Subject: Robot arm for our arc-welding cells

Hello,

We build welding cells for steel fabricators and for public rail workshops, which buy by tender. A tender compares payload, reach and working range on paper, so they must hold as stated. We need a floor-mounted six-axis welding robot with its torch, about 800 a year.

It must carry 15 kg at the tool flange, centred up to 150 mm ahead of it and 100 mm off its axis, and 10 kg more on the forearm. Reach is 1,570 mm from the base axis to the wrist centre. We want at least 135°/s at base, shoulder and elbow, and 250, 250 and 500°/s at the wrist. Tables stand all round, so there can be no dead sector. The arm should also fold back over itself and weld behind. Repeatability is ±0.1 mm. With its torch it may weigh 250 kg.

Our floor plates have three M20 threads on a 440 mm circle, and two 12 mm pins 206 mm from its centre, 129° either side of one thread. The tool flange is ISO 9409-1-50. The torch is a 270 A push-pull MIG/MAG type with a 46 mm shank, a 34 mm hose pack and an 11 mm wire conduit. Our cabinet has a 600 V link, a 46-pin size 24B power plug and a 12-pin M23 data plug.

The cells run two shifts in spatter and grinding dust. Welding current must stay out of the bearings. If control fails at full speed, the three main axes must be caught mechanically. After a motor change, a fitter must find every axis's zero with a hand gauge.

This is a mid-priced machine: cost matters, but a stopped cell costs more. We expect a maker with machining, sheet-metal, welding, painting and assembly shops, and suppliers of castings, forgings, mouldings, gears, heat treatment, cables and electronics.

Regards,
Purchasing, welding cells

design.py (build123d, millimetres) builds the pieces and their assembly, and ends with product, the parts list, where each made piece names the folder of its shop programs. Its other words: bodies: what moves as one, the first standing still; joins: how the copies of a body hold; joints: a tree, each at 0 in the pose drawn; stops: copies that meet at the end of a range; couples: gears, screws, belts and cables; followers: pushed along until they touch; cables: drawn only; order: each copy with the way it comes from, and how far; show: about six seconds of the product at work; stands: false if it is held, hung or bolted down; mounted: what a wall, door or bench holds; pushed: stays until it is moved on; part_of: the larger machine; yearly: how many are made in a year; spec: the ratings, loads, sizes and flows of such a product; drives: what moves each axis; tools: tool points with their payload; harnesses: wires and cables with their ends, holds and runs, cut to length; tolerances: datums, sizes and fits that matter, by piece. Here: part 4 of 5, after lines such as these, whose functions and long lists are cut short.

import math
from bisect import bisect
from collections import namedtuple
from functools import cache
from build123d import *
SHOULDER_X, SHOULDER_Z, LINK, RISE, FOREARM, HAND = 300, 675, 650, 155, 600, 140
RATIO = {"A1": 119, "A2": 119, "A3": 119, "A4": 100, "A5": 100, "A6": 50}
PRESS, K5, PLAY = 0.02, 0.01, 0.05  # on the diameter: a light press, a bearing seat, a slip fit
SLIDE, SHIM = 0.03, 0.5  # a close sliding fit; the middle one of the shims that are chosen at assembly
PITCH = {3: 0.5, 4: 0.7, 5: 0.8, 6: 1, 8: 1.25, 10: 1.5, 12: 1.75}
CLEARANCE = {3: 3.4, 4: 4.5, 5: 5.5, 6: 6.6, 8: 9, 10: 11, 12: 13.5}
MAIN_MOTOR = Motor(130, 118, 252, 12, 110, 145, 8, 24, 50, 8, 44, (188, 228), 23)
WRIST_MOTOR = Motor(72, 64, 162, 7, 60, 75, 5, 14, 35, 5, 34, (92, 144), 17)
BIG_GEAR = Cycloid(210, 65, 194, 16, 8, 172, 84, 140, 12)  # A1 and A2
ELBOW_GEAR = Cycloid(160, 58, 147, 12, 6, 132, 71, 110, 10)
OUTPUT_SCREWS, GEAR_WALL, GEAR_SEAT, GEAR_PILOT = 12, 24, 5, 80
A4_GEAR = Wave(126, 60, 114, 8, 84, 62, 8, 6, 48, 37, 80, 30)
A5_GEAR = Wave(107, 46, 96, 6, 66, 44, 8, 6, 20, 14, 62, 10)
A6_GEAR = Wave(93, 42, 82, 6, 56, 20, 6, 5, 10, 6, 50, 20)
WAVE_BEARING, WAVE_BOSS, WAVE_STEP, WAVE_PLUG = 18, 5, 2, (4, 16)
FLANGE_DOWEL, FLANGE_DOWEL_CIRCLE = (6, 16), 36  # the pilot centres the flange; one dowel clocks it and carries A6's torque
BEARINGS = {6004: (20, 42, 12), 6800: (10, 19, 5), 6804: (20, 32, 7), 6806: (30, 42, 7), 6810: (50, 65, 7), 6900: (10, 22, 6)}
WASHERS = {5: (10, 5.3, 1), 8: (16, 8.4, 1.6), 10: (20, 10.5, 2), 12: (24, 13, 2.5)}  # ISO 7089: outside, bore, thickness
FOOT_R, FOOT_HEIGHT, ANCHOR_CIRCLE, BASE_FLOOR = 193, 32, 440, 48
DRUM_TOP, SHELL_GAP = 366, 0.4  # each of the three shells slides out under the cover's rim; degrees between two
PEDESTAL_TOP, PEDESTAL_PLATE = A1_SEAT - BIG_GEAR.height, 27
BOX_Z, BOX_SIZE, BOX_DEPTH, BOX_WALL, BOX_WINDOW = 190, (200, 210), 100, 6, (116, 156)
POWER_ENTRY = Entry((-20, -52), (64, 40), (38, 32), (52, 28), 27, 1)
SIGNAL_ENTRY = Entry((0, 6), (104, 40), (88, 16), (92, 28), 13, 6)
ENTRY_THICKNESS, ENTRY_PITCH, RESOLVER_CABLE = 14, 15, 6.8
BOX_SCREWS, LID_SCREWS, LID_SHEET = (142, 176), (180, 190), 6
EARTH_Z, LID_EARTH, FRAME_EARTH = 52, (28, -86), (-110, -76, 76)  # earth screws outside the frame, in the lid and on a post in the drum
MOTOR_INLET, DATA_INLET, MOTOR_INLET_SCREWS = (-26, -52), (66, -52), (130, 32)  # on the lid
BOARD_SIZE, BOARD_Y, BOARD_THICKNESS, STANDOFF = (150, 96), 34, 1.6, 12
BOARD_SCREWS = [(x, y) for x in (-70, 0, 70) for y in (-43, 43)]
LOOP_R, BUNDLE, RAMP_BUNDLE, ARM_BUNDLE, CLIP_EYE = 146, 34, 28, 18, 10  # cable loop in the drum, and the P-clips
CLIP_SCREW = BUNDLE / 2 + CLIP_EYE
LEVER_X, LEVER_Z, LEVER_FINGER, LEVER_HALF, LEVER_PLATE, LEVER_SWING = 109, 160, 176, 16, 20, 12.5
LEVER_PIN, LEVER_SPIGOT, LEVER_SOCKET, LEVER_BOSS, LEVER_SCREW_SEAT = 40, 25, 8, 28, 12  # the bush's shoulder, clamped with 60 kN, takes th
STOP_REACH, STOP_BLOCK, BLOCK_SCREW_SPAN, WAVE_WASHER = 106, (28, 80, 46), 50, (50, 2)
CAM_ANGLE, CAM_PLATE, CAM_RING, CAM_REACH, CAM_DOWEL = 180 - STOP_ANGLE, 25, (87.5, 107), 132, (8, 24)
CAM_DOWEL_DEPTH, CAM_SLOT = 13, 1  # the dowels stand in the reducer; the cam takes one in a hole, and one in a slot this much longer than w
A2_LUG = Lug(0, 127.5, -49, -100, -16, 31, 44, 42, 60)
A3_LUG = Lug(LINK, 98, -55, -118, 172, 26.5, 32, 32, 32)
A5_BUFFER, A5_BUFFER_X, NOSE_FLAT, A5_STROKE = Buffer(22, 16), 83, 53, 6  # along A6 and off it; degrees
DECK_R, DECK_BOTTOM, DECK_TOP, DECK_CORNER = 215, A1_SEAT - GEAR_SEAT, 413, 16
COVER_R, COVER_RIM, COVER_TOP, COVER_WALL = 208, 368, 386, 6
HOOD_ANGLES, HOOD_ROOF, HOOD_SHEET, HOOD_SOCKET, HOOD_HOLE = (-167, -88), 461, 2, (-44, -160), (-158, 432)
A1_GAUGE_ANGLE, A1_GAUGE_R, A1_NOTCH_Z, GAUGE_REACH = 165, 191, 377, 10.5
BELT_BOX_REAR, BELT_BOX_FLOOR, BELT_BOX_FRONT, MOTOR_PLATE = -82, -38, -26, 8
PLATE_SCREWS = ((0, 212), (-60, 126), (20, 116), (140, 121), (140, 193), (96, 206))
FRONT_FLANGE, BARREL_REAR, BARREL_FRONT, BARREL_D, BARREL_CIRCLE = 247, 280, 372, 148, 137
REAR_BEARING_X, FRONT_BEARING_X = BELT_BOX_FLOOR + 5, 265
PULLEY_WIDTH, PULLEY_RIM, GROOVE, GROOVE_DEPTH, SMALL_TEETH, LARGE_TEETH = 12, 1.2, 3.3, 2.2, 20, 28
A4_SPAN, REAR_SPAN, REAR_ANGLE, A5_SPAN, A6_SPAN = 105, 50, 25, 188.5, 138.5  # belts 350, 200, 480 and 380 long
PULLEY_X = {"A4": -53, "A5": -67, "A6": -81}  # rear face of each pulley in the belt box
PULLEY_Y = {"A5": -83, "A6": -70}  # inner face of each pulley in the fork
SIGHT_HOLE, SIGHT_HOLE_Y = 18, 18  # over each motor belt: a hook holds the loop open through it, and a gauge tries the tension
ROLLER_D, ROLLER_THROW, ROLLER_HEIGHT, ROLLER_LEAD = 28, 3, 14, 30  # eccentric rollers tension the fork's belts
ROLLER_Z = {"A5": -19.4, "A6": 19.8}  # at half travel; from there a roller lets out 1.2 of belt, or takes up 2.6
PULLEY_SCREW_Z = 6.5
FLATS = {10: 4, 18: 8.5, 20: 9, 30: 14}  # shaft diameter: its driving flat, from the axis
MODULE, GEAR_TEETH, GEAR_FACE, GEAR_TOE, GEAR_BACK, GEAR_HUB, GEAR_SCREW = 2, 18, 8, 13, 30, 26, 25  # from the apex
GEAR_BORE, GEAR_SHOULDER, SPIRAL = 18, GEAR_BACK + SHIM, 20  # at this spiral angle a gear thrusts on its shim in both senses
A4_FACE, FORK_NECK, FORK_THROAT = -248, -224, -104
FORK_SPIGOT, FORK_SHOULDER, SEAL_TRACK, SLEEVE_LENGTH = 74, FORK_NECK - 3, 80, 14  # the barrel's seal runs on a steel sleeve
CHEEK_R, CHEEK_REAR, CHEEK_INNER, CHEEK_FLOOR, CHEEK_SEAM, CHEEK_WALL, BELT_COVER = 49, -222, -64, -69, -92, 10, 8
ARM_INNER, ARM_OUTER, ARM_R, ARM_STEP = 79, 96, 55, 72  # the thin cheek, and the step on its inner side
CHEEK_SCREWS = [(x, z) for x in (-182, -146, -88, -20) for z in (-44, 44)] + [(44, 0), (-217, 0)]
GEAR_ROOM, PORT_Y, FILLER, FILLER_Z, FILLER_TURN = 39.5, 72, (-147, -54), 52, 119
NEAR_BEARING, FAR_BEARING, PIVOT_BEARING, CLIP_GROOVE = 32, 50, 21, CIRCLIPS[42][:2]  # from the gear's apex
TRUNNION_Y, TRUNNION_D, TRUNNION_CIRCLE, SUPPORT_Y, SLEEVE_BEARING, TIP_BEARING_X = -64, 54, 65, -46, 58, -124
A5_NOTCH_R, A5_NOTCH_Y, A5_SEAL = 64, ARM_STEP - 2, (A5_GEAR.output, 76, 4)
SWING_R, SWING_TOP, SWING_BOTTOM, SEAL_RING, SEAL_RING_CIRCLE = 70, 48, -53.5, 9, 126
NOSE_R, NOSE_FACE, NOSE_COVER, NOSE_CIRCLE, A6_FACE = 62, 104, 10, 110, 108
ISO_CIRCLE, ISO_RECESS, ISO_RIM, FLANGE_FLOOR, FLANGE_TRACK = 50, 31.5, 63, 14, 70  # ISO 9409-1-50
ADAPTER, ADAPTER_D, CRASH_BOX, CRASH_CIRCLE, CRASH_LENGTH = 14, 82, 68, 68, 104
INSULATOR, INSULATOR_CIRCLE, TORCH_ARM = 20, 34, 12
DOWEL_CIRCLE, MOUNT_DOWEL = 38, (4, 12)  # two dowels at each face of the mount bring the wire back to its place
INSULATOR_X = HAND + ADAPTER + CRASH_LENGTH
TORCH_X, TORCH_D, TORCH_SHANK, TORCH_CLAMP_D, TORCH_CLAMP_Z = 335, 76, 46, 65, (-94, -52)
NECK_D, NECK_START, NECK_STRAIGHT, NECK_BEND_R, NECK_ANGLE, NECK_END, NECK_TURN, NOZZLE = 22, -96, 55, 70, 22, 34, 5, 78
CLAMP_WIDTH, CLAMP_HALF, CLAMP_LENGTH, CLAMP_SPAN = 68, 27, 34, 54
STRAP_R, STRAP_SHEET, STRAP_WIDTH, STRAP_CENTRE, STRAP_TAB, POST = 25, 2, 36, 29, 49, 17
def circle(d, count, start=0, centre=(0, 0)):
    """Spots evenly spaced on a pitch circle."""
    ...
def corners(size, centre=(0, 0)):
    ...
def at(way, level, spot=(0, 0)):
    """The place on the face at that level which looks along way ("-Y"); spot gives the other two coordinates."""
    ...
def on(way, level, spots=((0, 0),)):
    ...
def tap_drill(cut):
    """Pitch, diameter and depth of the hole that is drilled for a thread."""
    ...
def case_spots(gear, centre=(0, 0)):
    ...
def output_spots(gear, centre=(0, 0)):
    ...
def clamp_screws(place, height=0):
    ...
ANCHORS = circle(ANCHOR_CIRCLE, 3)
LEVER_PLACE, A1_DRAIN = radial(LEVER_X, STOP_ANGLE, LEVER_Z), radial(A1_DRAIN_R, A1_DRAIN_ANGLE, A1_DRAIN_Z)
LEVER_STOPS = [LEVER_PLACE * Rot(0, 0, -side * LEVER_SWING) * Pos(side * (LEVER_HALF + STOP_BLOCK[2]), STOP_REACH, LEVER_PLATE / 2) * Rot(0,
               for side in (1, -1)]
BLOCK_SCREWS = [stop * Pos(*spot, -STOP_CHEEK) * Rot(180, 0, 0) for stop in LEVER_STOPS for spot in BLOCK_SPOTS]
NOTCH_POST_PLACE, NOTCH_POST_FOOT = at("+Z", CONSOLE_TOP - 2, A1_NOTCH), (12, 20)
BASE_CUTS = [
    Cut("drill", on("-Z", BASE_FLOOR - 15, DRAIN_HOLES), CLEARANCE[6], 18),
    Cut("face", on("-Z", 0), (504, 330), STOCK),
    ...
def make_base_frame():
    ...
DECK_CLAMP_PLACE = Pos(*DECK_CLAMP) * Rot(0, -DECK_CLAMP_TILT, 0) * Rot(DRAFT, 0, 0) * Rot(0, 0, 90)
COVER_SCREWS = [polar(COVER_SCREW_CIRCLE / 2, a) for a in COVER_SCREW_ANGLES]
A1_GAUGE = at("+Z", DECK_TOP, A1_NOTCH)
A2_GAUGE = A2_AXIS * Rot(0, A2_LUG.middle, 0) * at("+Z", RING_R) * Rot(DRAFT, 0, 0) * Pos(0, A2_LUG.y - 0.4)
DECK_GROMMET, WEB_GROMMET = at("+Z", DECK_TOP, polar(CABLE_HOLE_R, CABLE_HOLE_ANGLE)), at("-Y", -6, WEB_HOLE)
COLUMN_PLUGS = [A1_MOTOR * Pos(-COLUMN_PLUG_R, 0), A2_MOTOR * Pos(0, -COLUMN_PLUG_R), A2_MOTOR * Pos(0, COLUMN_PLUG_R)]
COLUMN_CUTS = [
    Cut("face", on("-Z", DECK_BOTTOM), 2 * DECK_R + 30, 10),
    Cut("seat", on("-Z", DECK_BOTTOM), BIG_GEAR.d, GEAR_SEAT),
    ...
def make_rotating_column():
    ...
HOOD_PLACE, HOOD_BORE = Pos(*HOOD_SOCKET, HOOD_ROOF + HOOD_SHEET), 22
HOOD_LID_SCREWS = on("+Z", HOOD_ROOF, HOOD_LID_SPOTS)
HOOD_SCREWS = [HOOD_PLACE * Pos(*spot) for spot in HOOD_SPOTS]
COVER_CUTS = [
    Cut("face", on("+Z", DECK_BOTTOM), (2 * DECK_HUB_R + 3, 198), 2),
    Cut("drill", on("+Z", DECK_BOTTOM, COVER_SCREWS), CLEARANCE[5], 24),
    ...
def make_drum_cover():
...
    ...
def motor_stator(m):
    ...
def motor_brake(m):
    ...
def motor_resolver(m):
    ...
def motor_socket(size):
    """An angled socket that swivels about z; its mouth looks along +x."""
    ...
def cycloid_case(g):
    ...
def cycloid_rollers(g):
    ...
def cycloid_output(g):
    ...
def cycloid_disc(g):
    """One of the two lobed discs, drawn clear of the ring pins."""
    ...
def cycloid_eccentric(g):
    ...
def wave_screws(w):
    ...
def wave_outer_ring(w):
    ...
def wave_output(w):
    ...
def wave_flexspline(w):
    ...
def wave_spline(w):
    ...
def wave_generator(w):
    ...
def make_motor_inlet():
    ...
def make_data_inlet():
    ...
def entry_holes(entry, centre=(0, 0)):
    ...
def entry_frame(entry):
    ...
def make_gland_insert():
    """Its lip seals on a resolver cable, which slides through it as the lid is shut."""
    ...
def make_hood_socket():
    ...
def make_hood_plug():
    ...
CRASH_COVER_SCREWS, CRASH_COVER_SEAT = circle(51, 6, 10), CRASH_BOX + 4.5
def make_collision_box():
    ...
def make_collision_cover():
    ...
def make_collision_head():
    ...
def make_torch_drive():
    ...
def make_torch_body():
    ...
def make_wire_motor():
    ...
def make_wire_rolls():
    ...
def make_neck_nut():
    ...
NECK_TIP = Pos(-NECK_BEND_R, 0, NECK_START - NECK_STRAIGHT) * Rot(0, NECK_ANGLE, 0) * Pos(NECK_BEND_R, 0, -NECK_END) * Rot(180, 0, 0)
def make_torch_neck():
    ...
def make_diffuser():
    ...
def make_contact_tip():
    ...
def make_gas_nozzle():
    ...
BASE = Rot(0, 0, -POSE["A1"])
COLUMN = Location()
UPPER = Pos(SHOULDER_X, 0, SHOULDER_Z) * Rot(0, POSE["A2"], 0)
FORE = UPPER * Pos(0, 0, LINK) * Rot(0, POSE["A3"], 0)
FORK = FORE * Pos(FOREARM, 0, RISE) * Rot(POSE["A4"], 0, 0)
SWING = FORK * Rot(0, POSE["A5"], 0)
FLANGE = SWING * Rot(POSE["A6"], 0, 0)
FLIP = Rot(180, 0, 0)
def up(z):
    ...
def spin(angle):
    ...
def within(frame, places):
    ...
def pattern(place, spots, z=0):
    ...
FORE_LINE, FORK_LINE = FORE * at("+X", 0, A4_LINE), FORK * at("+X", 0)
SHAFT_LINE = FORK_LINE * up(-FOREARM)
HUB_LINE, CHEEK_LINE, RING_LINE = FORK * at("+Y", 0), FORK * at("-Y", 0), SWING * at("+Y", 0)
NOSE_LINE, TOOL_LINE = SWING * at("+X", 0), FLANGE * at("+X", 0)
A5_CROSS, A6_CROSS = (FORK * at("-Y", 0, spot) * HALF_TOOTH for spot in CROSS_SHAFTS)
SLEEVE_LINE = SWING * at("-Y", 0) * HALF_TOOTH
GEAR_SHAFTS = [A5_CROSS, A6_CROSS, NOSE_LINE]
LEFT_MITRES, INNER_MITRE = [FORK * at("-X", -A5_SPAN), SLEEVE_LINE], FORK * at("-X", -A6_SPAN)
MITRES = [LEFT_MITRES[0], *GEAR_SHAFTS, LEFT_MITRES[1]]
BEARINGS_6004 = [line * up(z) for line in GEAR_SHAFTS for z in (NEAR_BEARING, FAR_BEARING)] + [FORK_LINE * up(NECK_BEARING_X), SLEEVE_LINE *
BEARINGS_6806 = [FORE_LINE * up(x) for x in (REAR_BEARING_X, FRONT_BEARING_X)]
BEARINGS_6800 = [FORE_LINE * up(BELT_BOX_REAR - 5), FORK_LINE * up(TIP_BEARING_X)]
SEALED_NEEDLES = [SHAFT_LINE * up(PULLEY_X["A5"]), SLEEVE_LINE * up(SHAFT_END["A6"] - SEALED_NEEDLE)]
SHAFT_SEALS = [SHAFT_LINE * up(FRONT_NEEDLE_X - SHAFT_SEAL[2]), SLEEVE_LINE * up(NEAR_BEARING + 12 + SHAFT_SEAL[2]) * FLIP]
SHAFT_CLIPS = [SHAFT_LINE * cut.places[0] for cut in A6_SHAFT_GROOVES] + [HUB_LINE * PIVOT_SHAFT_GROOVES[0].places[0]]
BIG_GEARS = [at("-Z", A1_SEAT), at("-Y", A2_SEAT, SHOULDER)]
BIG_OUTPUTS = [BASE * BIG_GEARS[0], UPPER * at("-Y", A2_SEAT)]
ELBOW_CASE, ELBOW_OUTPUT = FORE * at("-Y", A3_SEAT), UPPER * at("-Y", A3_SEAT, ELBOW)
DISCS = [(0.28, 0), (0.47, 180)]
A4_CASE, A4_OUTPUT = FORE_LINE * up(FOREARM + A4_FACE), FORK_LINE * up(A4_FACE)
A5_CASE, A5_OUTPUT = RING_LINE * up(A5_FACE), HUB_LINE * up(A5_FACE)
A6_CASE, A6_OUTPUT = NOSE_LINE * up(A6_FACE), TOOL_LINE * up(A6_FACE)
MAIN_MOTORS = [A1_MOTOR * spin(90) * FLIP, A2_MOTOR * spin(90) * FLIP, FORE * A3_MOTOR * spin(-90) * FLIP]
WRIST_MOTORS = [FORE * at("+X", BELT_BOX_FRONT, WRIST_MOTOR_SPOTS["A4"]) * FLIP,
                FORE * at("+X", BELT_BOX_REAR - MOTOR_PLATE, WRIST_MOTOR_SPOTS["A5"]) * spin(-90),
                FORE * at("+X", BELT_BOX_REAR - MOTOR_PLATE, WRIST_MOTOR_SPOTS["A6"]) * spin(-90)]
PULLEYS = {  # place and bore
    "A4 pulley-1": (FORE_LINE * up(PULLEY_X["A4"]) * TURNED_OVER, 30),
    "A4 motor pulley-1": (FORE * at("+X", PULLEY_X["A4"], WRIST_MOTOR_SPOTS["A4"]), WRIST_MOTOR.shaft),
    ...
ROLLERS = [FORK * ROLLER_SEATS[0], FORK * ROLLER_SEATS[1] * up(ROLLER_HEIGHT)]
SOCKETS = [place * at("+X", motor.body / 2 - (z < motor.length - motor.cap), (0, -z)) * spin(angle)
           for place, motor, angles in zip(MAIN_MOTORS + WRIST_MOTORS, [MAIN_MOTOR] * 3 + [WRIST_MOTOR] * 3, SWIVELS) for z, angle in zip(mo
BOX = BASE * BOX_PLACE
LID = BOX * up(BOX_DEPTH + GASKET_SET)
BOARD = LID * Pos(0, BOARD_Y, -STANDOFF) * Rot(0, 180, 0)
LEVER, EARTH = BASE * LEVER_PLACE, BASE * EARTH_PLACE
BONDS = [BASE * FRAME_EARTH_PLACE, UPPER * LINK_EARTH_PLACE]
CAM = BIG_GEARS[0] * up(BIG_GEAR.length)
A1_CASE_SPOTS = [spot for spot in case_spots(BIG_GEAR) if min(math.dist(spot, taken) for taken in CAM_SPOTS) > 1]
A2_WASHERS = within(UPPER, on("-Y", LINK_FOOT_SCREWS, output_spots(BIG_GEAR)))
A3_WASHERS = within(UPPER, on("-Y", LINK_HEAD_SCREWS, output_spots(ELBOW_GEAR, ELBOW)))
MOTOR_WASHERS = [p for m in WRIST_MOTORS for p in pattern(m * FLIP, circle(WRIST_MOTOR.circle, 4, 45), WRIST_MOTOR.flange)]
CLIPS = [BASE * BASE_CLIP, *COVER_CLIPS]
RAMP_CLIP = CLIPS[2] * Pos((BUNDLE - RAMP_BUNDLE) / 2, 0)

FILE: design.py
DRUM_SCREWS = within(BASE, DRUM_HOLES)
CLAMPS = [DECK_CLAMP_PLACE, FORE * FOREARM_CLAMP_PLACE, UPPER * LINK_CLAMP_PLACE]
SADDLE, CAP = (up(CLAMP_HALF) * Rot(angle, 0, 0) * up(-CLAMP_LENGTH / 2) for angle in (-90, 90))
A2_BUFFERS, A3_BUFFERS = (within(UPPER, lug_ends(lug)) for lug in (A2_LUG, A3_LUG))
GAUGES = [A2_GAUGE, FORE * A3_GAUGE, FORK * A5_GAUGE, SWING * A6_GAUGE]
OIL_PLUGS = [*COLUMN_PLUGS, *within(FORE, FOREARM_PLUGS), FORE_LINE * BARREL_PLUGS[0], FORK * FILLER_PLACE * up(1), SWING * SWING_PLUG,
             BASE * A1_DRAIN, FORE_LINE * BARREL_PLUGS[1], FORK * FORK_PLUG, SWING * SWING_OUTLET]
NOSE_PLACES = pattern(NOSE_LINE, NOSE_SCREWS, NOSE_FACE + NOSE_COVER)
CRASH, ARM = TOOL_LINE * up(HAND + ADAPTER), TOOL_LINE * up(INSULATOR_X + INSULATOR)
TORCH = FLANGE * Pos(TORCH_X, 0, 0)
NECK = TORCH * spin(NECK_TURN)
MOUNT_DOWELS = within(TOOL_LINE * up(INSULATOR_X), INSULATING_DISC_CUTS[-1].places) + within(TORCH, TORCH_CLAMP_CUTS[-1].places)

if __name__ == "__main__":
    clamp_half, wrist_pulley, shaft_pulley, motor_pulley = make_clamp_half(), make_wrist_pulley(), make_shaft_pulley(), make_motor_pulley()
    short_shaft, post, strap, liner, gland_insert = make_short_gear_shaft(), make_holder_post(), make_hose_strap(), make_hose_liner(), make_gland_insert()
    assembly = Compound(children=[
        BASE * make_base_frame(),  # Base frame-1
        BASE * make_drum_front(),  # Drum front-1
        BASE * make_drum_side(),  # Drum side-1
        BASE * spin(-SHELL_GAP) * make_drum_rear(),  # Drum rear-1
        BOX * make_connector_box(),  # Connector box-1
        BOX * up(BOX_DEPTH) * make_box_gasket(),  # Box gasket-1
        LID * make_box_lid(),  # Box lid-1
        BOARD * make_resolver_board(),  # Resolver board-1
        LEVER * make_trailing_lever(),  # Trailing lever-1
        LEVER * make_lever_bush(),  # Lever bush-1

        CAM * make_stop_cam(),  # Stop cam-1
        COLUMN * make_rotating_column(),  # Rotating column-1
        COLUMN * make_drum_cover(),  # Drum cover-1
        COLUMN * up(HOOD_ROOF) * make_hood_lid(),  # Hood lid-1
        UPPER * make_link_arm(),  # Link arm-1
        FORE * make_forearm(),  # Forearm-1
        FORE * at("+X", BELT_BOX_REAR - MOTOR_PLATE) * make_motor_plate(),  # Motor plate-1
        FORE_LINE * make_wrist_barrel(),  # Wrist barrel-1
        FORK * make_fork(),  # Fork-1
        CHEEK_LINE * up(-CHEEK_SEAM) * make_cheek_gasket(),  # Cheek gasket-1
        FORK * make_belt_cover(),  # Belt cover-1
        FORK * FILLER_PLACE * make_filler_cap(),  # Filler cap-1
        CHEEK_LINE * make_trunnion(),  # Trunnion-1
        HUB_LINE * make_a5_hub(),  # A5 hub-1
        HUB_LINE * make_cheek_cover(),  # Cheek cover-1
        SWING * make_swing_housing(),  # Swing housing-1
        RING_LINE * make_swing_ring(),  # Swing ring-1
        NOSE_LINE * make_nose_cover(),  # Nose cover-1
        SWING * make_gauge_holder(),  # Gauge holder-1
        TOOL_LINE * make_tool_flange(),  # Tool flange-1
        FORE_LINE * make_a4_tube(),  # A4 tube-1
        SHAFT_LINE * make_a5_tube(),  # A5 tube-1
        SHAFT_LINE * make_a6_shaft(),  # A6 shaft-1
        FORK_LINE * make_gear_spacer(),  # Gear spacer-1
        A5_CROSS * make_long_gear_shaft(),  # Long gear shaft-1
        *[p * short_shaft for p in GEAR_SHAFTS[1:]],  # Short gear shaft
        SLEEVE_LINE * make_a6_sleeve(),  # A6 sleeve-1
        HUB_LINE * make_pivot_shaft(),  # Pivot shaft-1
        PULLEYS["A4 pulley-1"][0] * make_a4_pulley(),  # A4 pulley-1
        PULLEYS["A4 motor pulley-1"][0] * make_a4_motor_pulley(),  # A4 motor pulley-1
        *[PULLEYS[f"Motor pulley-{k}"][0] * motor_pulley for k in (1, 2)],  # Motor pulley
        *[PULLEYS[f"Wrist pulley-{k}"][0] * wrist_pulley for k in (1, 2, 3, 4)],  # Wrist pulley
        *[PULLEYS[f"Shaft pulley-{k}"][0] * shaft_pulley for k in (1, 2)],  # Shaft pulley
        FORE_LINE * make_pulley_spacer(),  # Pulley spacer-1
        RING_LINE * Pos(-A5_NOTCH_R, 0) * make_notch_pin(),  # Notch pin-1
        BASE * NOTCH_POST_PLACE * make_notch_post(),  # Notch post-1
        FORK_LINE * make_seal_sleeve(),  # Seal sleeve-1
        *[p * SADDLE * clamp_half for p in CLAMPS],  # Clamp half
        *[p * CAP * clamp_half for p in CLAMPS[:2]],  # Clamp half
        CLAMPS[2] * CAP * make_tapped_clamp_half(),  # Tapped clamp half-1
        *[FORE * p * post for p in POST_PLACES],  # Holder post
        *[FORE * p * liner for p in HOLDER_PLACES],  # Hose liner
        *[FORE * p * strap for p in HOLDER_PLACES],  # Hose strap
        TOOL_LINE * make_torch_adapter(),  # Torch adapter-1
        TOOL_LINE * up(INSULATOR_X) * make_insulating_disc(),  # Insulating disc-1
        ARM * make_torch_arm(),  # Torch arm-1
        TORCH * make_torch_clamp(),  # Torch clamp-1

        *[p * motor_case(MAIN_MOTOR) for p in MAIN_MOTORS],  # Main motor
        *[p * motor_stator(MAIN_MOTOR) for p in MAIN_MOTORS],  # Main stator
        *[p * motor_rotor(MAIN_MOTOR) for p in MAIN_MOTORS],  # Main rotor
        *[p * motor_brake(MAIN_MOTOR) for p in MAIN_MOTORS],  # Main brake
        *[p * motor_resolver(MAIN_MOTOR) for p in MAIN_MOTORS],  # Main resolver
        *[p * motor_socket(MAIN_MOTOR.socket) for p in SOCKETS[:6]],  # Main socket
        *[p * motor_case(WRIST_MOTOR) for p in WRIST_MOTORS],  # Wrist motor
        *[p * motor_stator(WRIST_MOTOR) for p in WRIST_MOTORS],  # Wrist stator
        *[p * motor_rotor(WRIST_MOTOR) for p in WRIST_MOTORS],  # Wrist rotor
        *[p * motor_brake(WRIST_MOTOR) for p in WRIST_MOTORS],  # Wrist brake
        *[p * motor_resolver(WRIST_MOTOR) for p in WRIST_MOTORS],  # Wrist resolver
        *[p * motor_socket(WRIST_MOTOR.socket) for p in SOCKETS[6:]],  # Wrist socket

        *[p * cycloid_case(BIG_GEAR) for p in BIG_GEARS],  # Main reducer case
        *[p * cycloid_output(BIG_GEAR) for p in BIG_OUTPUTS],  # Main reducer output
        *[p * up(GEAR_WALL) * cycloid_eccentric(BIG_GEAR) for p in MAIN_MOTORS[:2]],  # Main eccentric
        *[p * up(2.6) * o_ring(BIG_GEAR.d) for p in BIG_GEARS],  # Main reducer O-ring
        *[p * up(BIG_GEAR.height + 2) * o_ring(GEAR_PILOT) for p in BIG_OUTPUTS],  # Main pilot O-ring
        *[p * up(z * BIG_GEAR.length) * spin(a) * cycloid_disc(BIG_GEAR) for p in BIG_OUTPUTS for z, a in DISCS],  # Main cycloid disc
        *[p * up(z * BIG_GEAR.length) * cycloid_rollers(BIG_GEAR) for p in BIG_GEARS for z in (0.14, 0.8)],  # Main bearing rollers
        ELBOW_CASE * cycloid_case(ELBOW_GEAR),  # A3 reducer case-1
        ELBOW_OUTPUT * cycloid_output(ELBOW_GEAR),  # A3 reducer output-1
        MAIN_MOTORS[2] * up(GEAR_WALL) * cycloid_eccentric(ELBOW_GEAR),  # A3 eccentric-1
        ELBOW_CASE * up(2.6) * o_ring(ELBOW_GEAR.d),  # A3 reducer O-ring-1
        *[ELBOW_OUTPUT * up(z * ELBOW_GEAR.length) * spin(a) * cycloid_disc(ELBOW_GEAR) for z, a in DISCS],  # A3 cycloid disc
        *[ELBOW_CASE * up(z * ELBOW_GEAR.length) * cycloid_rollers(ELBOW_GEAR) for z in (0.14, 0.8)],  # A3 bearing rollers
        *[p * up(2) * o_ring(MAIN_MOTOR.spigot) for p in MAIN_MOTORS],  # Motor O-ring
        A4_CASE * wave_spline(A4_GEAR),  # A4 circular spline-1
        A4_CASE * wave_outer_ring(A4_GEAR),  # A4 bearing outer ring-1
        A4_CASE * up(12 - A4_GEAR.length) * o_ring(A4_GEAR.d),  # A4 O-ring-1
        A4_OUTPUT * wave_output(A4_GEAR),  # A4 bearing inner ring-1
        A4_OUTPUT * wave_flexspline(A4_GEAR),  # A4 flexspline-1
        A4_CASE * wave_generator(A4_GEAR),  # A4 wave generator-1
        A5_CASE * wave_spline(A5_GEAR),  # A5 circular spline-1
        A5_CASE * wave_outer_ring(A5_GEAR),  # A5 bearing outer ring-1
        A5_CASE * up(12 - A5_GEAR.length) * o_ring(A5_GEAR.d),  # A5 O-ring-1
        A5_CASE * up(-WAVE_STEP) * FLIP * lip_seal(*A5_SEAL),  # A5 output seal-1
        A5_OUTPUT * wave_output(A5_GEAR),  # A5 bearing inner ring-1
        A5_OUTPUT * wave_flexspline(A5_GEAR),  # A5 flexspline-1
        A5_OUTPUT * wave_generator(A5_GEAR),  # A5 wave generator-1
        A6_CASE * wave_spline(A6_GEAR),  # A6 circular spline-1
        A6_CASE * wave_outer_ring(A6_GEAR),  # A6 bearing outer ring-1
        A6_CASE * up(12 - A6_GEAR.length) * o_ring(A6_GEAR.d),  # A6 O-ring-1
        A6_OUTPUT * wave_output(A6_GEAR),  # A6 bearing inner ring-1
        A6_OUTPUT * wave_flexspline(A6_GEAR),  # A6 flexspline-1
        A6_CASE * wave_generator(A6_GEAR),  # A6 wave generator-1

        *[p * mitre_gear(GEAR_BORE, 1) for p in GEAR_SHAFTS],  # Mitre gear
        *[p * mitre_gear(GEAR_BORE, -1) for p in LEFT_MITRES],  # Left mitre gear
        INNER_MITRE * mitre_gear(10, -1),  # Inner mitre gear-1
        *[p * ring(25, GEAR_BORE + 0.1, GEAR_BACK, GEAR_SHOULDER, 0) for p in MITRES],  # Gear shim
        INNER_MITRE * ring(16, 10.1, GEAR_BACK, GEAR_SHOULDER, 0),  # Inner gear shim-1
        *[p * at("+X", FLATS[GEAR_BORE] + 5, (0, GEAR_SCREW)) * set_screw(5) for p in MITRES],  # Gear set screw
        INNER_MITRE * at("+X", FLATS[10] + 5, (0, GEAR_SCREW)) * set_screw(5),  # Gear set screw-6
        FORE_LINE * up(PULLEY_X["A4"]) * belt(LARGE_TEETH, A4_SPAN),  # A4 belt-1
        FORE_LINE * up(PULLEY_X["A5"]) * spin(REAR_ANGLE) * belt(SMALL_TEETH, REAR_SPAN),  # Motor belt-1
        FORE_LINE * up(PULLEY_X["A6"]) * spin(180 - REAR_ANGLE) * belt(SMALL_TEETH, REAR_SPAN),  # Motor belt-2
        CHEEK_LINE * up(-PULLEY_Y["A5"]) * fork_belt(A5_SPAN, ROLLER_Z["A5"]),  # A5 belt-1
        CHEEK_LINE * up(-PULLEY_Y["A6"]) * fork_belt(A6_SPAN, ROLLER_Z["A6"]),  # A6 belt-1
        *[p * at("+X", screw_seat(bore) + 4, (0, PULLEY_SCREW_Z)) * set_screw(4) for p, bore in PULLEYS.values()],  # Pulley set screw
        *[p * make_roller_eccentric() for p in ROLLERS],  # Roller eccentric
        *[p * Pos(ROLLER_THROW, 0) * make_tension_roller() for p in ROLLERS],  # Tension roller
        FORK * ROLLER_SEATS[1] * ring(12, CLEARANCE[4], 0, ROLLER_HEIGHT),  # Roller spacer-1
        ROLLERS[0] * up(ROLLER_HEIGHT - 4) * screw(4, 16),  # A6 roller screw-1
        ROLLERS[1] * up(ROLLER_HEIGHT - 4) * screw(4, 30),  # A5 roller screw-1
        SHAFT_LINE * ring(13, 10.1, BELT_BOX_REAR, PULLEY_X["A6"], 0),  # Shim ring-1
        CHEEK_LINE * up(SLEEVE_BEARING + 7) * ring(31.9, 26, 0, SHIM, 0),  # Sleeve shim-1
        FORK_LINE * up(TIP_BEARING_X + BEARINGS[6800][2]) * ring(18.6, 15, 0, 1, 0),  # Tip shim-1
        HUB_LINE * up(PIVOT_END) * ring(12, 4.3, 0, 1, 0),  # Pivot washer-1
        HUB_LINE * up(PIVOT_END + 1) * screw(4, 10),  # Pivot screw-1
        RING_LINE * up(PIVOT_BEARING) * outer_ring(6900),  # Bearing 6900 outer-1
        RING_LINE * up(PIVOT_BEARING) * inner_ring(6900),  # Bearing 6900 inner-1
        *[p * outer_ring(6004) for p in BEARINGS_6004],  # Bearing 6004 outer
        *[p * inner_ring(6004) for p in BEARINGS_6004],  # Bearing 6004 inner
        *[p * outer_ring(6806) for p in BEARINGS_6806],  # Bearing 6806 outer
        *[p * inner_ring(6806) for p in BEARINGS_6806],  # Bearing 6806 inner
        *[p * outer_ring(6800) for p in BEARINGS_6800],  # Bearing 6800 outer
        *[p * inner_ring(6800) for p in BEARINGS_6800],  # Bearing 6800 inner
        CHEEK_LINE * up(SLEEVE_BEARING) * outer_ring(6804),  # Bearing 6804 outer-1
        CHEEK_LINE * up(SLEEVE_BEARING) * inner_ring(6804),  # Bearing 6804 inner-1
        CHEEK_LINE * up(-SUPPORT_Y) * outer_ring(6810),  # Bearing 6810 outer-1
        CHEEK_LINE * up(-SUPPORT_Y) * inner_ring(6810),  # Bearing 6810 inner-1
        SHAFT_LINE * up(FRONT_NEEDLE_X) * ring(14 + PRESS, 10.04, 0, NEEDLE),  # Needle bearing-1
        *[p * ring(14 + PRESS, 10.04, 0, SEALED_NEEDLE) for p in SEALED_NEEDLES],  # Sealed needle bearing
        *[p * lip_seal(*SHAFT_SEAL) for p in SHAFT_SEALS],  # Shaft seal
        FORE_LINE * up(A4_TUBE_END - A5_TUBE_SEAL[2]) * lip_seal(*A5_TUBE_SEAL),  # A5 tube seal-1
        FORE_LINE * up(BARREL_REAR - 6.5) * lip_seal(30, 47, 7),  # Tube seal-1
        FORE_LINE * up(BARREL_FRONT) * FLIP * lip_seal(SEAL_TRACK, 100, 10),  # Barrel seal-1
        NOSE_LINE * up(NOSE_FACE + NOSE_COVER) * FLIP * lip_seal(FLANGE_TRACK, 90, 7),  # Flange seal-1
        FORK_LINE * up(FORK_NECK) * ring(143, 135.2, -3.8, 0),  # Dust ring-1
        RING_LINE * ring(A5_GEAR.d + 5, A5_GEAR.d - 0.5, ARM_STEP, ARM_INNER - 1.6),  # A5 dust ring-1
        *[p * up(FAR_BEARING + 12) * circlip(42) for p in GEAR_SHAFTS],  # Circlip
        FORE_LINE * up(REAR_BEARING_X) * FLIP * make_snap_ring(),  # Snap ring-1
        RING_LINE * up(PIVOT_BEARING + BEARINGS[6900][2]) * circlip(22),  # Pivot circlip-1
        SHAFT_LINE * A5_TUBE_GROOVES[0].places[0] * circlip(20),  # Tube circlip-1
        NOSE_LINE * up(A6_HUB_END) * circlip(20),  # Tube circlip-2
        FORE_LINE * up(A4_PLUG[1]) * circlip(30),  # A4 circlip-1
        *[p * circlip(10) for p in SHAFT_CLIPS],  # Shaft circlip
        *[FORE * p * ring(SIGHT_HOLE + 0.3, 0, -6, 0) for p in SIGHT_HOLES],  # Sight plug
        FORK * at("+Y", PORT_Y, CROSS_SHAFTS[0]) * make_port_cap(),  # Port cap-1
        *[BASE * p * make_stop_block() for p in LEVER_STOPS],  # Stop block
        *[p * buffer(A2_LUG, 8) for p in A2_BUFFERS],  # A2 buffer
        *[p * buffer(A3_LUG, 6) for p in A3_BUFFERS],  # Buffer
        *[FORK * p * buffer(A5_BUFFER, 4) for p in THROAT_BUFFERS],  # Throat buffer
        A1_GAUGE * gauge_cartridge(DECK_TOP - A1_NOTCH_Z - 1.5),  # Long gauge cartridge-1
        FORE_LINE * A4_GAUGE * gauge_cartridge(A4_GAUGE_R - SEAL_TRACK / 2 - 1.5),  # A4 gauge cartridge-1
        *[p * gauge_cartridge(GAUGE_REACH) for p in GAUGES],  # Gauge cartridge
        *[p * screw(8, 8, "plug") for p in OIL_PLUGS],  # Oil plug
        *[p * cable_clip(BUNDLE) for p in CLIPS[:2]],  # Cable clip
        RAMP_CLIP * cable_clip(RAMP_BUNDLE),  # Ramp clip-1
        FORE * ARM_CLIP * cable_clip(ARM_BUNDLE),  # Arm clip-1
        DECK_GROMMET * grommet(20),  # Deck grommet-1
        WEB_GROMMET * grommet(7),  # Web grommet-1
        LID * Pos(*MOTOR_INLET, LID_SHEET) * make_motor_inlet(),  # Motor inlet-1
        LID * Pos(*DATA_INLET, LID_SHEET) * make_data_inlet(),  # Data inlet-1
        BOX * Pos(*POWER_ENTRY.at) * entry_frame(POWER_ENTRY),  # Power gland-1
        BOX * Pos(*SIGNAL_ENTRY.at) * entry_frame(SIGNAL_ENTRY),  # Signal gland-1
        *[p * gland_insert for p in pattern(BOX, entry_holes(SIGNAL_ENTRY, SIGNAL_ENTRY.at), 0)],  # Gland insert
        HOOD_PLACE * make_hood_socket(),  # Hood socket-1
        HOOD_PLACE * make_hood_plug(),  # Hood plug-1
        CRASH * make_collision_box(),  # Collision box-1
        CRASH * make_collision_cover(),  # Collision cover-1
        CRASH * make_collision_head(),  # Collision head-1
        TORCH * make_torch_drive(),  # Torch drive-1
        TORCH * make_torch_body(),  # Torch body-1
        TORCH * Pos(0, 17) * make_wire_motor(),  # Wire motor-1
        TORCH * make_wire_rolls(),  # Wire rolls-1
        TORCH * make_neck_nut(),  # Neck nut-1
        NECK * make_torch_neck(),  # Torch neck-1
        NECK * NECK_TIP * make_diffuser(),  # Diffuser-1
        NECK * NECK_TIP * make_contact_tip(),  # Contact tip-1
        NECK * NECK_TIP * make_gas_nozzle(),  # Gas nozzle-1

        *[p * make_anchor() for p in pattern(BASE, ANCHORS, FOOT_HEIGHT)],  # Anchor
        LEVER * up(LEVER_SCREW_SEAT) * screw(12, 40),  # Lever screw-1
        LEVER * up(LEVER_PLATE) * ring(WAVE_WASHER[0], LEVER_PIN + 0.2, 0, WAVE_WASHER[1], 0),  # Wave washer-1
        *[BASE * p * screw(6, 25) for p in BLOCK_SCREWS],  # Stop block screw
        *[p * screw(8, 100) for p in within(CAM, CAM_SCREWS)],  # Cam screw
        *[p * dowel(*CAM_DOWEL) for p in pattern(CAM, CAM_DOWELS, -CAM_DOWEL_DEPTH)],  # Cam dowel
        *[p * screw(5, 12, "button") for p in DRUM_SCREWS],  # Drum screw
        *[p * screw(6, 16) for p in pattern(BOX, corners(BOX_SCREWS), BOX_WALL)],  # Box screw
        *[p * FLIP * screw(4, 20) for p in pattern(BOX, ENTRY_SCREWS, -ENTRY_THICKNESS)],  # Gland screw
        FORE_LINE * BARREL_BLANK * screw(4, 6, "button"),  # Blanking screw-1
        *[p * up(HOOD_SHEET) * screw(4, 10, "button") for p in HOOD_LID_SCREWS],  # Hood lid screw
        *[p * screw(3, 16) for p in pattern(CRASH, CRASH_COVER_SCREWS, CRASH_COVER_SEAT)],  # Collision cover screw
        *[p * screw(5, 16) for p in pattern(LID, corners(LID_SCREWS), LID_SHEET)],  # Lid screw
        *[p * screw(4, 10) for p in pattern(LID, corners(MOTOR_INLET_SCREWS, MOTOR_INLET), LID_SHEET + 4)],  # Motor inlet screw
        *[p * screw(3, 8) for p in pattern(LID, DATA_INLET_SPOTS, LID_SHEET + 3)],  # Data inlet screw
        EARTH * washer(8),  # Earth washer-1
        EARTH * up(WASHERS[8][2]) * screw(8, 12),  # Earth screw-1
        LID * Pos(*LID_EARTH, -0.8) * FLIP * screw(4, 6),  # Lid earth screw-1
        *[p * up(0.8) * screw(5, 10) for p in BONDS],  # Bonding screw

        *[p * FLIP * make_standoff() for p in pattern(LID, STANDOFF_SPOTS)],  # Standoff
        *[p * screw(3, 6) for p in pattern(BOARD, BOARD_SCREWS, BOARD_THICKNESS)],  # Board screw
        *[p * Pos(CLIP_SCREW, 0, 2) * screw(6, 10) for p in CLIPS],  # Clip screw
        FORE * ARM_CLIP_SCREW * up(2) * screw(6, 10),  # Clip screw-4
        *[p * screw(12, 45) for p in within(BASE, on("-Z", PEDESTAL_TOP - PEDESTAL_PLATE, output_spots(BIG_GEAR)))],  # A1 output screw
        *[p * screw(8, 80) for p in pattern(CAM, A1_CASE_SPOTS)],  # A1 case screw
        *[p * screw(5, 30) for p in on("-Z", COVER_TOP - COVER_WALL, COVER_SCREWS)],  # Drum cover screw
        *[p * up(4) * screw(3, 12) for p in HOOD_SCREWS],  # Hood socket screw
        *[p * screw(8, 80) for p in pattern(BIG_GEARS[1], case_spots(BIG_GEAR), BIG_GEAR.length)],  # A2 case screw
        *[p * washer(12) for p in A2_WASHERS],  # A2 output washer
        *[p * up(WASHERS[12][2]) * screw(12, 50) for p in A2_WASHERS],  # A2 output screw
        *[p * screw(6, 70) for p in pattern(ELBOW_CASE, case_spots(ELBOW_GEAR), ELBOW_GEAR.length)],  # A3 case screw
        *[p * washer(10) for p in A3_WASHERS],  # A3 output washer
        *[p * up(WASHERS[10][2]) * screw(10, 70) for p in A3_WASHERS],  # A3 output screw
        *[p * screw(8, 25) for m in MAIN_MOTORS for p in pattern(m * FLIP, circle(MAIN_MOTOR.circle, 4, 45), MAIN_MOTOR.flange)],  # Main motor screw
        *[p * washer(5) for p in MOTOR_WASHERS],  # Wrist motor washer
        *[p * up(WASHERS[5][2]) * screw(5, 14) for p in MOTOR_WASHERS],  # Wrist motor screw
        *[p * screw(6, 65) for clamp in CLAMPS[:2] for p in clamp_screws(clamp, 2 * CLAMP_HALF)],  # Clamp screw
        *[p * screw(6, 45) for p in within(UPPER, LINK_CLAMP_SCREWS)],  # Link clamp screw
        *[p * screw(5, 20) for p in within(FORE, on("-X", BELT_BOX_REAR - MOTOR_PLATE, PLATE_SCREWS))],  # Plate screw
        *[FORE * p * up(POST + STRAP_SHEET) * screw(6, 30) for p in POST_PLACES],  # Strap screw
        *[p * FLIP * screw(5, 45) for p in pattern(FORE_LINE, BARREL_SCREWS, FRONT_FLANGE)],  # Barrel screw
        *[p * FLIP * screw(5, 70) for p in pattern(A4_CASE, wave_screws(A4_GEAR), -A4_GEAR.length)],  # A4 case screw
        *[p * FLIP * screw(6, 35) for p in pattern(A4_OUTPUT, circle(A4_GEAR.out_circle, A4_GEAR.out_count), -WAVE_BEARING - WAVE_BOSS)],  # A4 output screw
        *[p * screw(5, 50) for p in pattern(A5_CASE, wave_screws(A5_GEAR), -7.5)],  # A5 case screw
        *[p * screw(6, 20) for p in within(HUB_LINE, HUB_SCREWS)],  # A5 output screw
        *[p * screw(4, 14) for p in within(HUB_LINE, HUB_RIM_SCREWS)],  # Hub screw
        HUB_LINE * up(ARM_OUTER + 5) * screw(4, 25, "countersunk"),  # Cheek cover screw-1
        *[p * screw(5, 20) for p in pattern(RING_LINE, SEAL_RING_SCREWS, SWING_TOP + SEAL_RING)],  # Swing ring screw
        *[p * screw(4, 12, "countersunk") for p in within(CHEEK_LINE, TRUNNION_SCREWS)],  # Trunnion screw
        *[p * screw(4, 16) for p in within(FORK, on("-Y", COVER_SEAT - 6, CHEEK_SCREWS))],  # Belt cover screw
        *[p * screw(4, 10) for p in pattern(FORK * FILLER_PLACE, FILLER_SCREWS, 2)],  # Filler screw
        *[p * screw(5, 45) for p in pattern(A6_CASE, wave_screws(A6_GEAR), -7.5)],  # A6 case screw
        *[p * screw(5, 20) for p in NOSE_PLACES[:3] + NOSE_PLACES[5:]],  # Nose screw
        *[p * up(4) * screw(5, 25) for p in NOSE_PLACES[3:5]],  # Gauge holder screw
        *[p * screw(5, 25) for p in within(TOOL_LINE, FLANGE_SCREWS)],  # Flange screw
        *[p * dowel(*FLANGE_DOWEL) for p in pattern(TOOL_LINE, FLANGE_DOWELS, A6_FACE - FLANGE_DOWEL[1] / 2)],  # Flange dowel
        TOOL_LINE * Pos(*ISO_HOLES[0], HAND - 8) * dowel(6, 16),  # Tool dowel-1
        *[p * up(-7) * dowel(*MOUNT_DOWEL) for p in MOUNT_DOWELS],  # Mount dowel
        *[p * screw(6, 16) for p in within(TOOL_LINE, ADAPTER_SCREWS)],  # Adapter screw
        *[p * screw(4, 80) for p in pattern(CRASH, circle(CRASH_CIRCLE, 6, 30), CRASH_BOX)],  # Collision box screw
        *[p * screw(5, 16) for p in pattern(TOOL_LINE, INSULATOR_SCREWS, INSULATOR_X + 6)],  # Insulator screw
        *[p * screw(5, 25) for p in pattern(ARM, ARM_SCREWS, TORCH_ARM)],  # Torch arm screw
        *[p * FLIP * screw(6, 25) for p in pattern(ARM, [(0, z) for z in CLAMP_LEVELS])],  # Torch clamp screw
        *[p * screw(5, 16) for p in within(TORCH, on("+X", 8, PINCH_SPOTS))],  # Pinch screw
    ])


# ======== The product: pieces, bodies, joints, order of assembly and wiring ========

ORANGE, BLACK = "#f68a1e paint", "black paint"
CAST, BAR, STEEL = "aluminium A356", "aluminium 6061-T6", "alloy steel 42CrMo4"  # the load-bearing castings leave the foundry in temper T6
PIECES, COUNT = {}, {}


def made(material, finish, *names, count=1):
    for name in names:
        PIECES[name], COUNT[name] = {"folder": name.lower().replace(" ", "_"), "material": material, "finish": finish}, count


def bought(sold_as, name, count=1, **words):
    PIECES[name], COUNT[name] = {"bought": sold_as, **words}, count


def unit(sold_as, *parts):
    """The parts (name, count, finish, grams) of something that is sold as one."""
    for name, count, finish, grams in parts:
        bought(sold_as, name, count, finish=finish, grams=grams, material="rubber NBR" if "rubber" in finish else finish if finish in ("brass", "copper") else "steel")


def every(*names):
    return [f"{name}-{k + 1}" for name in names for k in range(COUNT[name])]


def some(name, *numbers):
    return [f"{name}-{k}" for k in numbers]


def tapped(spots, d, z0, z1):
    return [{"male": False, "d": d, "pitch": PITCH[d], "from": [*p, z0], "to": [*p, z1]} for p in spots]


def stud(d, length, pitch=None):
    return [{"male": True, "d": d, "pitch": pitch or PITCH[d], "from": [0, 0, 0], "to": [0, 0, -length]}]


def point(place, x=0, y=0, z=0):
    return [round(v, 3) for v in (place * Pos(x, y, z)).position]


def way(place, x=0, y=0, z=1):
    return [round(v, 7) for v in ((place * Pos(x, y, z)).position - place.position).normalized()]


made("ductile iron", ORANGE, "Base frame")
made(CAST, ORANGE, "Rotating column", "Drum cover", "Link arm", "Forearm", "Wrist barrel", "Fork", "Belt cover", "Swing housing")
made(CAST, BLACK, "Connector box")
made("aluminium 5052-H32", BLACK, "Drum front", "Drum side", "Drum rear", "Box lid")
made("aluminium 5052-H32", ORANGE, "Hood lid")
made("rubber NBR", "black rubber", "Box gasket", "Cheek gasket")
made("FR4", "green plastic", "Resolver board")
made("wear steel 450 HB", "blackened steel", "Trailing lever", "Stop cam")
made(STEEL, "blackened steel", "Lever bush")
made(BAR, ORANGE, "Motor plate", "Filler cap", "Cheek cover", "Swing ring", "Nose cover", "Gauge holder", "Tapped clamp half")
made(BAR, ORANGE, "Clamp half", count=5)
made(BAR, ORANGE, "Holder post", count=4)
made(BAR, "aluminium", "Torch adapter", "Torch arm", "Torch clamp")
made("steel C45", ORANGE, "A5 hub")
made(STEEL, "bright steel", "A4 tube", "Long gear shaft", "A6 sleeve", "Tool flange")
made(STEEL, "ground steel", "Seal sleeve")
made(STEEL, "bright steel", "Short gear shaft", count=2)
made("hardened shaft steel", "ground steel", "A5 tube", "A6 shaft", "Pivot shaft")
made("steel C45", "blackened steel", "Trunnion", "Gear spacer", "Pulley spacer", "Notch pin", "Notch post", "A4 pulley", "A4 motor pulley")
made("steel C45", "blackened steel", "Motor pulley", "Shaft pulley", count=2)
made("steel C45", "blackened steel", "Wrist pulley", count=4)
made("rubber EPDM", "black rubber", "Hose liner", count=2)
made("steel DC01", "zinc steel", "Hose strap", count=2)
made("phenolic laminate", "brown plastic", "Insulating disc")
for piece, cuts in {"Base frame": BASE_CUTS, "Rotating column": COLUMN_CUTS, "Drum cover": COVER_CUTS, "Connector box": BOX_CUTS, "Link arm": LINK_CUTS,
                    "Forearm": FOREARM_CUTS, "Fork": FORK_CUTS + FORK_JIG_CUTS, "Swing housing": SWING_CUTS, "Wrist barrel": BARREL_CUTS, "A5 hub": HUB_CUTS,
                    "Filler cap": FILLER_CAP_CUTS, "Tool flange": TOOL_FLANGE_CUTS, "Torch adapter": TORCH_ADAPTER_CUTS, "Box lid": LID_CUTS,
                    "Insulating disc": INSULATING_DISC_CUTS, "Motor plate": PLATE_CUTS, "Tapped clamp half": TAPPED_CLAMP_CUTS,
                    "Torch clamp": TORCH_CLAMP_CUTS, "Gauge holder": GAUGE_HOLDER_CUTS, "A4 pulley": pulley_cuts(LARGE_TEETH, 30),
                    "A4 motor pulley": pulley_cuts(LARGE_TEETH, WRIST_MOTOR.shaft), "Motor pulley": pulley_cuts(SMALL_TEETH, WRIST_MOTOR.shaft),
                    "Wrist pulley": pulley_cuts(SMALL_TEETH, 20), "Shaft pulley": pulley_cuts(SMALL_TEETH, 10), "Pivot shaft": PIVOT_SHAFT_THREAD}.items():
    PIECES[piece]["threads"] = [{"male": False, "d": cut.size, "pitch": tap_drill(cut)[0], "from": point(p), "to": point(p, z=-cut.depth)}
                                for cut in cuts if cut.kind in ("tap", "fine", "port", "through") for p in cut.places]

unit("AC servomotor 130 square, 600 V link, 3.1 kW, 10 N m, 3000 rpm, 6 A, with 24 V holding brake, resolver and thermistor",
     ("Main motor", 3, "#2b2a2c paint", 3300), ("Main stator", 3, "copper", 4300), ("Main rotor", 3, "bright steel", 2500),
     ("Main brake", 3, "blackened steel", 1200), ("Main resolver", 3, "brass", 200), ("Main socket", 6, BLACK, 90))
unit("AC servomotor 72 square, 600 V link, 1 kW, 1.6 N m, 6000 rpm, 2 A, with 24 V holding brake, resolver and thermistor",
     ("Wrist motor", 3, "#2b2a2c paint", 900), ("Wrist stator", 3, "copper", 1050), ("Wrist rotor", 3, "bright steel", 620),
     ("Wrist brake", 3, "blackened steel", 350), ("Wrist resolver", 3, "brass", 90), ("Wrist socket", 6, BLACK, 50))
unit("cycloidal reducer, 210 across, 119 to 1, 1100 N m, sealed, with its output bearings",
     ("Main reducer case", 2, ORANGE, 5200), ("Main reducer output", 2, ORANGE, 8200),
     ("Main eccentric", 2, "ground steel", 700), ("Main cycloid disc", 4, "ground steel", 1500), ("Main bearing rollers", 4, "bright steel", 60),
     ("Main reducer O-ring", 2, "black rubber", 3), ("Main pilot O-ring", 2, "black rubber", 1))
unit("cycloidal reducer, 160 across, 119 to 1, 500 N m, sealed, with its output bearings",
     ("A3 reducer case", 1, ORANGE, 2600), ("A3 reducer output", 1, ORANGE, 3900), ("A3 eccentric", 1, "ground steel", 600),
     ("A3 cycloid disc", 2, "ground steel", 700), ("A3 bearing rollers", 2, "bright steel", 45), ("A3 reducer O-ring", 1, "black rubber", 2))
for axis, size, torque, grams in (("A4", 32, 137, (1750, 750, 620, 190, 250)), ("A5", 25, 67, (1000, 610, 450, 150, 160)), ("A6", 20, 25, (680, 450, 330, 100, 110))):
    unit(f"strain wave reducer, unit size {size}, {RATIO[axis]} to 1, {torque} N m, with crossed roller output bearing" + " and lip seal" * (axis == "A5"),
         *[(f"{axis} {part}", 1, finish, g) for (part, finish), g in zip((("circular spline", "grey steel"), ("bearing outer ring", "grey steel"),
           ("bearing inner ring", "ground steel"), ("flexspline", "bright steel"), ("wave generator", "blackened steel")), grams)], (f"{axis} O-ring", 1, "black rubber", 1))
bought(PIECES["A5 O-ring"]["bought"], "A5 output seal", finish="black rubber", grams=9)
PIECES["A5 bearing outer ring"]["finish"] = ORANGE
for number, count, grams in ((6004, 8, 34), (6806, 2, 13), (6800, 2, 3), (6804, 1, 9), (6810, 1, 26), (6900, 1, 5)):
    unit("sealed ball bearing {}-2RS, {} x {} x {}".format(number, *BEARINGS[number]), *[(f"Bearing {number} {part}", count, "ground steel", grams) for part in ("outer", "inner")])
unit("eccentric belt tension roller 28, throw 3, on needles", ("Roller eccentric", 2, "ground steel", 24), ("Tension roller", 2, "ground steel", 28))
unit("torch collision box, spring centred, yields at 25 N m, with 24 V break contact",
     ("Collision box", 1, "aluminium", 480), ("Collision cover", 1, "#38383a plastic", 70), ("Collision head", 1, "#38383a plastic", 170),
     ("Collision cover screw", 6, "zinc steel", 1))
unit("push-pull MIG/MAG robot torch, 270 A, with 42 V wire drive",
     ("Torch body", 1, "#4b4b4e plastic", 520), ("Torch drive", 1, BLACK, 450), ("Wire motor", 1, "bright steel", 380), ("Wire rolls", 1, "ground steel", 120))
unit("MIG/MAG torch neck, 22 degrees, with union nut, diffuser, contact tip and gas nozzle",
     ("Neck nut", 1, "#38383a plastic", 50), ("Torch neck", 1, "#38383a plastic", 420), ("Diffuser", 1, "brass", 50), ("Contact tip", 1, "copper", 20),
     ("Gas nozzle", 1, "#7a6860 paint", 110))
for sold_as, name, count, finish, grams in (
        ("spiral mitre gear, module 2, 18 teeth, right hand, case-hardened and ground, bore 18", "Mitre gear", 3, "ground steel", 48),
        ("spiral mitre gear, module 2, 18 teeth, left hand, case-hardened and ground, bore 18", "Left mitre gear", 2, "ground steel", 48),
        ("spiral mitre gear, module 2, 18 teeth, left hand, case-hardened and ground, bore 10", "Inner mitre gear", 1, "ground steel", 70),
        ("shim DIN 988 18 x 25, chosen for the backlash", "Gear shim", 5, "bright steel", 1),
        ("shim DIN 988 10 x 16, chosen for the backlash", "Inner gear shim", 1, "bright steel", 0.5),
        ("bearing shim 26 x 32, chosen for 0.1 of end play", "Sleeve shim", 1, "bright steel", 1),
        ("bearing shim 15 x 18.6, chosen for 0.1 of end play", "Tip shim", 1, "bright steel", 0.7),
        ("timing belt HTD 350-5M-9", "A4 belt", 1, "black rubber", 11), ("timing belt HTD 200-5M-9", "Motor belt", 2, "black rubber", 6),
        ("timing belt HTD 480-5M-9", "A5 belt", 1, "black rubber", 15), ("timing belt HTD 380-5M-9", "A6 belt", 1, "black rubber", 12),
        ("drawn cup needle bearing HK1010, 10 x 14 x 10", "Needle bearing", 1, "bright steel", 4),
        ("drawn cup needle bearing HK1014-2RS, 10 x 14 x 14, sealed at both ends, greased for life", "Sealed needle bearing", 2, "bright steel", 5),
        ("rotary shaft seal 30 x 47 x 7, type A, FKM", "Tube seal", 1, "black rubber", 12),
        ("lip sealing ring G 20 x 26 x 4, FKM", "A5 tube seal", 1, "black rubber", 2), ("lip sealing ring G 10 x 14 x 3, FKM", "Shaft seal", 2, "black rubber", 0.5),
        ("rotary shaft seal 80 x 100 x 10, type A, FKM", "Barrel seal", 1, "black rubber", 62),
        ("rotary shaft seal 70 x 90 x 7, type A, FKM", "Flange seal", 1, "grey rubber", 40), ("dust seal ring 136 x 143 x 4", "Dust ring", 1, "dark grey rubber", 7),
        ("bore circlip DIN 472 42 x 1.75, groove 44.5 x 1.85", "Circlip", 3, "blackened steel", 5), ("sealing cap 52 with rim, steel in a 1 mm rubber skin", "Port cap", 1, "dark grey rubber", 20),
        ("bore snap ring SB 42 x 1.5, a circlip without lugs, groove 43.2 x 1.6", "Snap ring", 1, "blackened steel", 3),
        ("bore circlip DIN 472 22 x 1", "Pivot circlip", 1, "blackened steel", 1), ("shaft circlip DIN 471 20 x 1.2", "Tube circlip", 2, "blackened steel", 1.3),
        ("shaft circlip DIN 471 30 x 1.5", "A4 circlip", 1, "blackened steel", 3.3),
        ("shaft circlip DIN 471 10 x 1", "Shaft circlip", 3, "blackened steel", 0.4), ("dust seal ring 107 x 112 x 5.5, stretched on from 103", "A5 dust ring", 1, "black rubber", 6),
        ("stop buffer 42 x 60, polyurethane 95 Shore A, stud M8", "A2 buffer", 2, "black rubber", 125),
        ("stop buffer 32 x 32, polyurethane 95 Shore A, stud M6", "Buffer", 2, "black rubber", 42),
        ("rail buffer 28 x 80 x 40, polyurethane 95 Shore A, on a 6 mm steel plate with two M6", "Stop block", 2, "black rubber", 210),
        ("push-in rubber plug 18 x 6", "Sight plug", 2, "black rubber", 2), ("stop buffer 22 x 16, polyurethane 95 Shore A, stud M4", "Throat buffer", 2, "dark grey rubber", 11),
        ("gauge cartridge M8 x 1, long, with sprung pin and cap", "Long gauge cartridge", 1, "zinc steel", 16),
        ("gauge cartridge M8 x 1, medium, with sealed sprung pin and cap", "A4 gauge cartridge", 1, "zinc steel", 14),
        ("gauge cartridge M8 x 1 with sprung pin and cap", "Gauge cartridge", len(GAUGES), "zinc steel", 10),
        ("magnetic screw plug DIN908 M8x1 with seal", "Oil plug", len(OIL_PLUGS), ORANGE, 5),
        ("P-clip 34 mm, band 15 wide, lined steel, M6", "Cable clip", 2, "zinc steel", 24), ("P-clip 18 mm, band 15 wide, lined steel, M6", "Arm clip", 1, "zinc steel", 13),
        ("split cable grommet 40, for 20 mm", "Deck grommet", 1, "black rubber", 15), ("split cable grommet 40, for 7 mm", "Web grommet", 1, "black rubber", 16),
        ("split EMC cable gland frame 64 x 40, IP65, for six screened cables and two earth wires; conductive inserts grip each screen all round", "Power gland", 1, "nickel", 90),
        ("heavy-duty bulkhead connector, size 24B, EMC housing, 46 pins and earth, 690 V 16 A", "Motor inlet", 1, "grey paint", 320), ("M23 flange receptacle, 12 pins", "Data inlet", 1, "nickel", 50),
        ("heavy-duty bulkhead socket, size 3A, 12 pins and earth", "Hood socket", 1, "grey paint", 50),
        ("heavy-duty angled plug, size 3A, 12 pins and earth, with gland", "Hood plug", 1, "#a8abad paint", 80),
        ("hexagon anchor screw M20 with washer", "Anchor", 3, "zinc steel", 160),
        ("P-clip 28 mm, band 15 wide, lined steel, M6", "Ramp clip", 1, "zinc steel", 19), ("spacer sleeve 4.5 x 12 x 14", "Roller spacer", 1, "zinc steel", 10),
        ("hardened dowel pin ISO 8734 8 m6 x 24", "Cam dowel", 2, "ground steel", 9), ("washer ISO 7093 for M4, 12 x 1", "Pivot washer", 1, "zinc steel", 0.8),
        ("shim ring 10 x 13 x 1", "Shim ring", 1, "bright steel", 0.4),
        ("wave washer 40.2 x 50, free height 4, 60 N at 2", "Wave washer", 1, "blackened steel", 3)):
    unit(sold_as, (name, count, finish, grams))
unit("split cable gland frame 104 x 40, IP65, with six slit lip grommets for 6.8 mm", ("Signal gland", 1, "black plastic", 54), ("Gland insert", SIGNAL_ENTRY.holes, "black rubber", 1))
# Cap screws are class 10.9. All screws but the earth screws go in with medium threadlocker, which also seals the through threads.
# Each gear room has two plugs: oil, or the wrist's grease, goes in at one, and air and the old fill leave at the other.
# Reducer seats, filler cap and the box's foot are laid in flange sealant,
# so that no screw hole passes a seal; it is no piece here
for finish, screws in {
    ORANGE: (("A2 case", "M8x80", 16), ("A2 output", "M12x50", 12), ("A3 case", "M6x70", 12), ("A3 output", "M10x70", 12),
             ("Clamp", "M6x65", 4), ("Link clamp", "M6x45", 2), ("Plate", "M5x20", 6), ("Barrel", "M5x45", 12), ("Hub", "M4x14", 8), ("Swing ring", "M5x20", 6),
             ("Belt cover", "M4x16", 10), ("Filler", "M4x10", 2), ("Nose", "M5x20", 6), ("Gauge holder", "M5x25", 2)),
    "blackened steel": (("Cam", "M8x100", 5), ("A1 case", "M8x80", 11), ("A1 output", "M12x45", 12), ("Drum cover", "M5x30", 5), ("A4 case", "M5x70", 8), ("A4 output", "M6x35", 8),
                        ("A5 case", "M5x50", 6), ("A5 output", "M6x20", 8), ("A6 case", "M5x45", 6), ("Flange", "M5x25", 6), ("A5 roller", "M4x30", 1), ("A6 roller", "M4x16", 1),
                        ("Stop block", "M6x25", 4), ("Pivot", "M4x10", 1), ("Lever", "M12x40", 1)),
    "zinc steel": (("Box", "M6x16", 4), ("Lid", "M5x16", 4), ("Motor inlet", "M4x10", 4), ("Data inlet", "M3x8", 4), ("Board", "M3x6", 6), ("Clip", "M6x10", 4),
                   ("Hood socket", "M3x12", 2), ("Main motor", "M8x25", 12), ("Wrist motor", "M5x14", 12), ("Strap", "M6x30", 4), ("Adapter", "M6x16", 4),
                   ("Collision box", "M4x80", 6), ("Insulator", "M5x16", 3), ("Torch arm", "M5x25", 3), ("Torch clamp", "M6x25", 2), ("Pinch", "M5x16", 2),
                   ("Earth", "M8x12", 1), ("Lid earth", "M4x6", 1), ("Bonding", "M5x10", 2), ("Gland", "M4x20", len(ENTRY_SCREWS))),
}.items():
    for name, size, count in screws:
        bought(f"ISO4762 {size}", f"{name} screw", count, finish=finish)
bought("ISO7380 M5x12", "Drum screw", len(DRUM_SCREWS), finish="blackened steel")
bought("ISO10642 M4x12", "Trunnion screw", 4)
bought("ISO10642 M4x25", "Cheek cover screw", finish=ORANGE)
bought("ISO4026 M4x5", "Gear set screw", 6)
bought("ISO4026 M4x4", "Pulley set screw", len(PULLEYS))
bought("ISO7089 M8", "Earth washer")
bought("ISO7089 M12", "A2 output washer", OUTPUT_SCREWS, finish=ORANGE)  # both hardened, 300 HV: they press 195 MPa on the link arm
bought("ISO7089 M10", "A3 output washer", OUTPUT_SCREWS, finish=ORANGE)
bought("ISO7089 M5", "Wrist motor washer", len(MOTOR_WASHERS))
bought("ISO7380 M4x10", "Hood lid screw", len(HOOD_LID_SCREWS), finish=ORANGE)
bought("ISO7380 M4x6", "Blanking screw", finish="blackened steel")
bought("ISO2338 4x12", "Mount dowel", len(MOUNT_DOWELS))
bought("ISO2338 6x16", "Tool dowel")
bought("ISO2338 6x16", "Flange dowel", len(FLANGE_DOWELS))
bought("hexagon standoff M3 x 12, male-female", "Standoff", 6, material="brass", finish="brass", grams=2,
       threads=stud(3, LID_SHEET) + tapped([(0, 0)], 3, STANDOFF, STANDOFF - 7))
NECK_THREAD = {"d": 30, "pitch": 1.5, "from": [0, 0, NECK_START], "to": [0, 0, NECK_START - 12]}
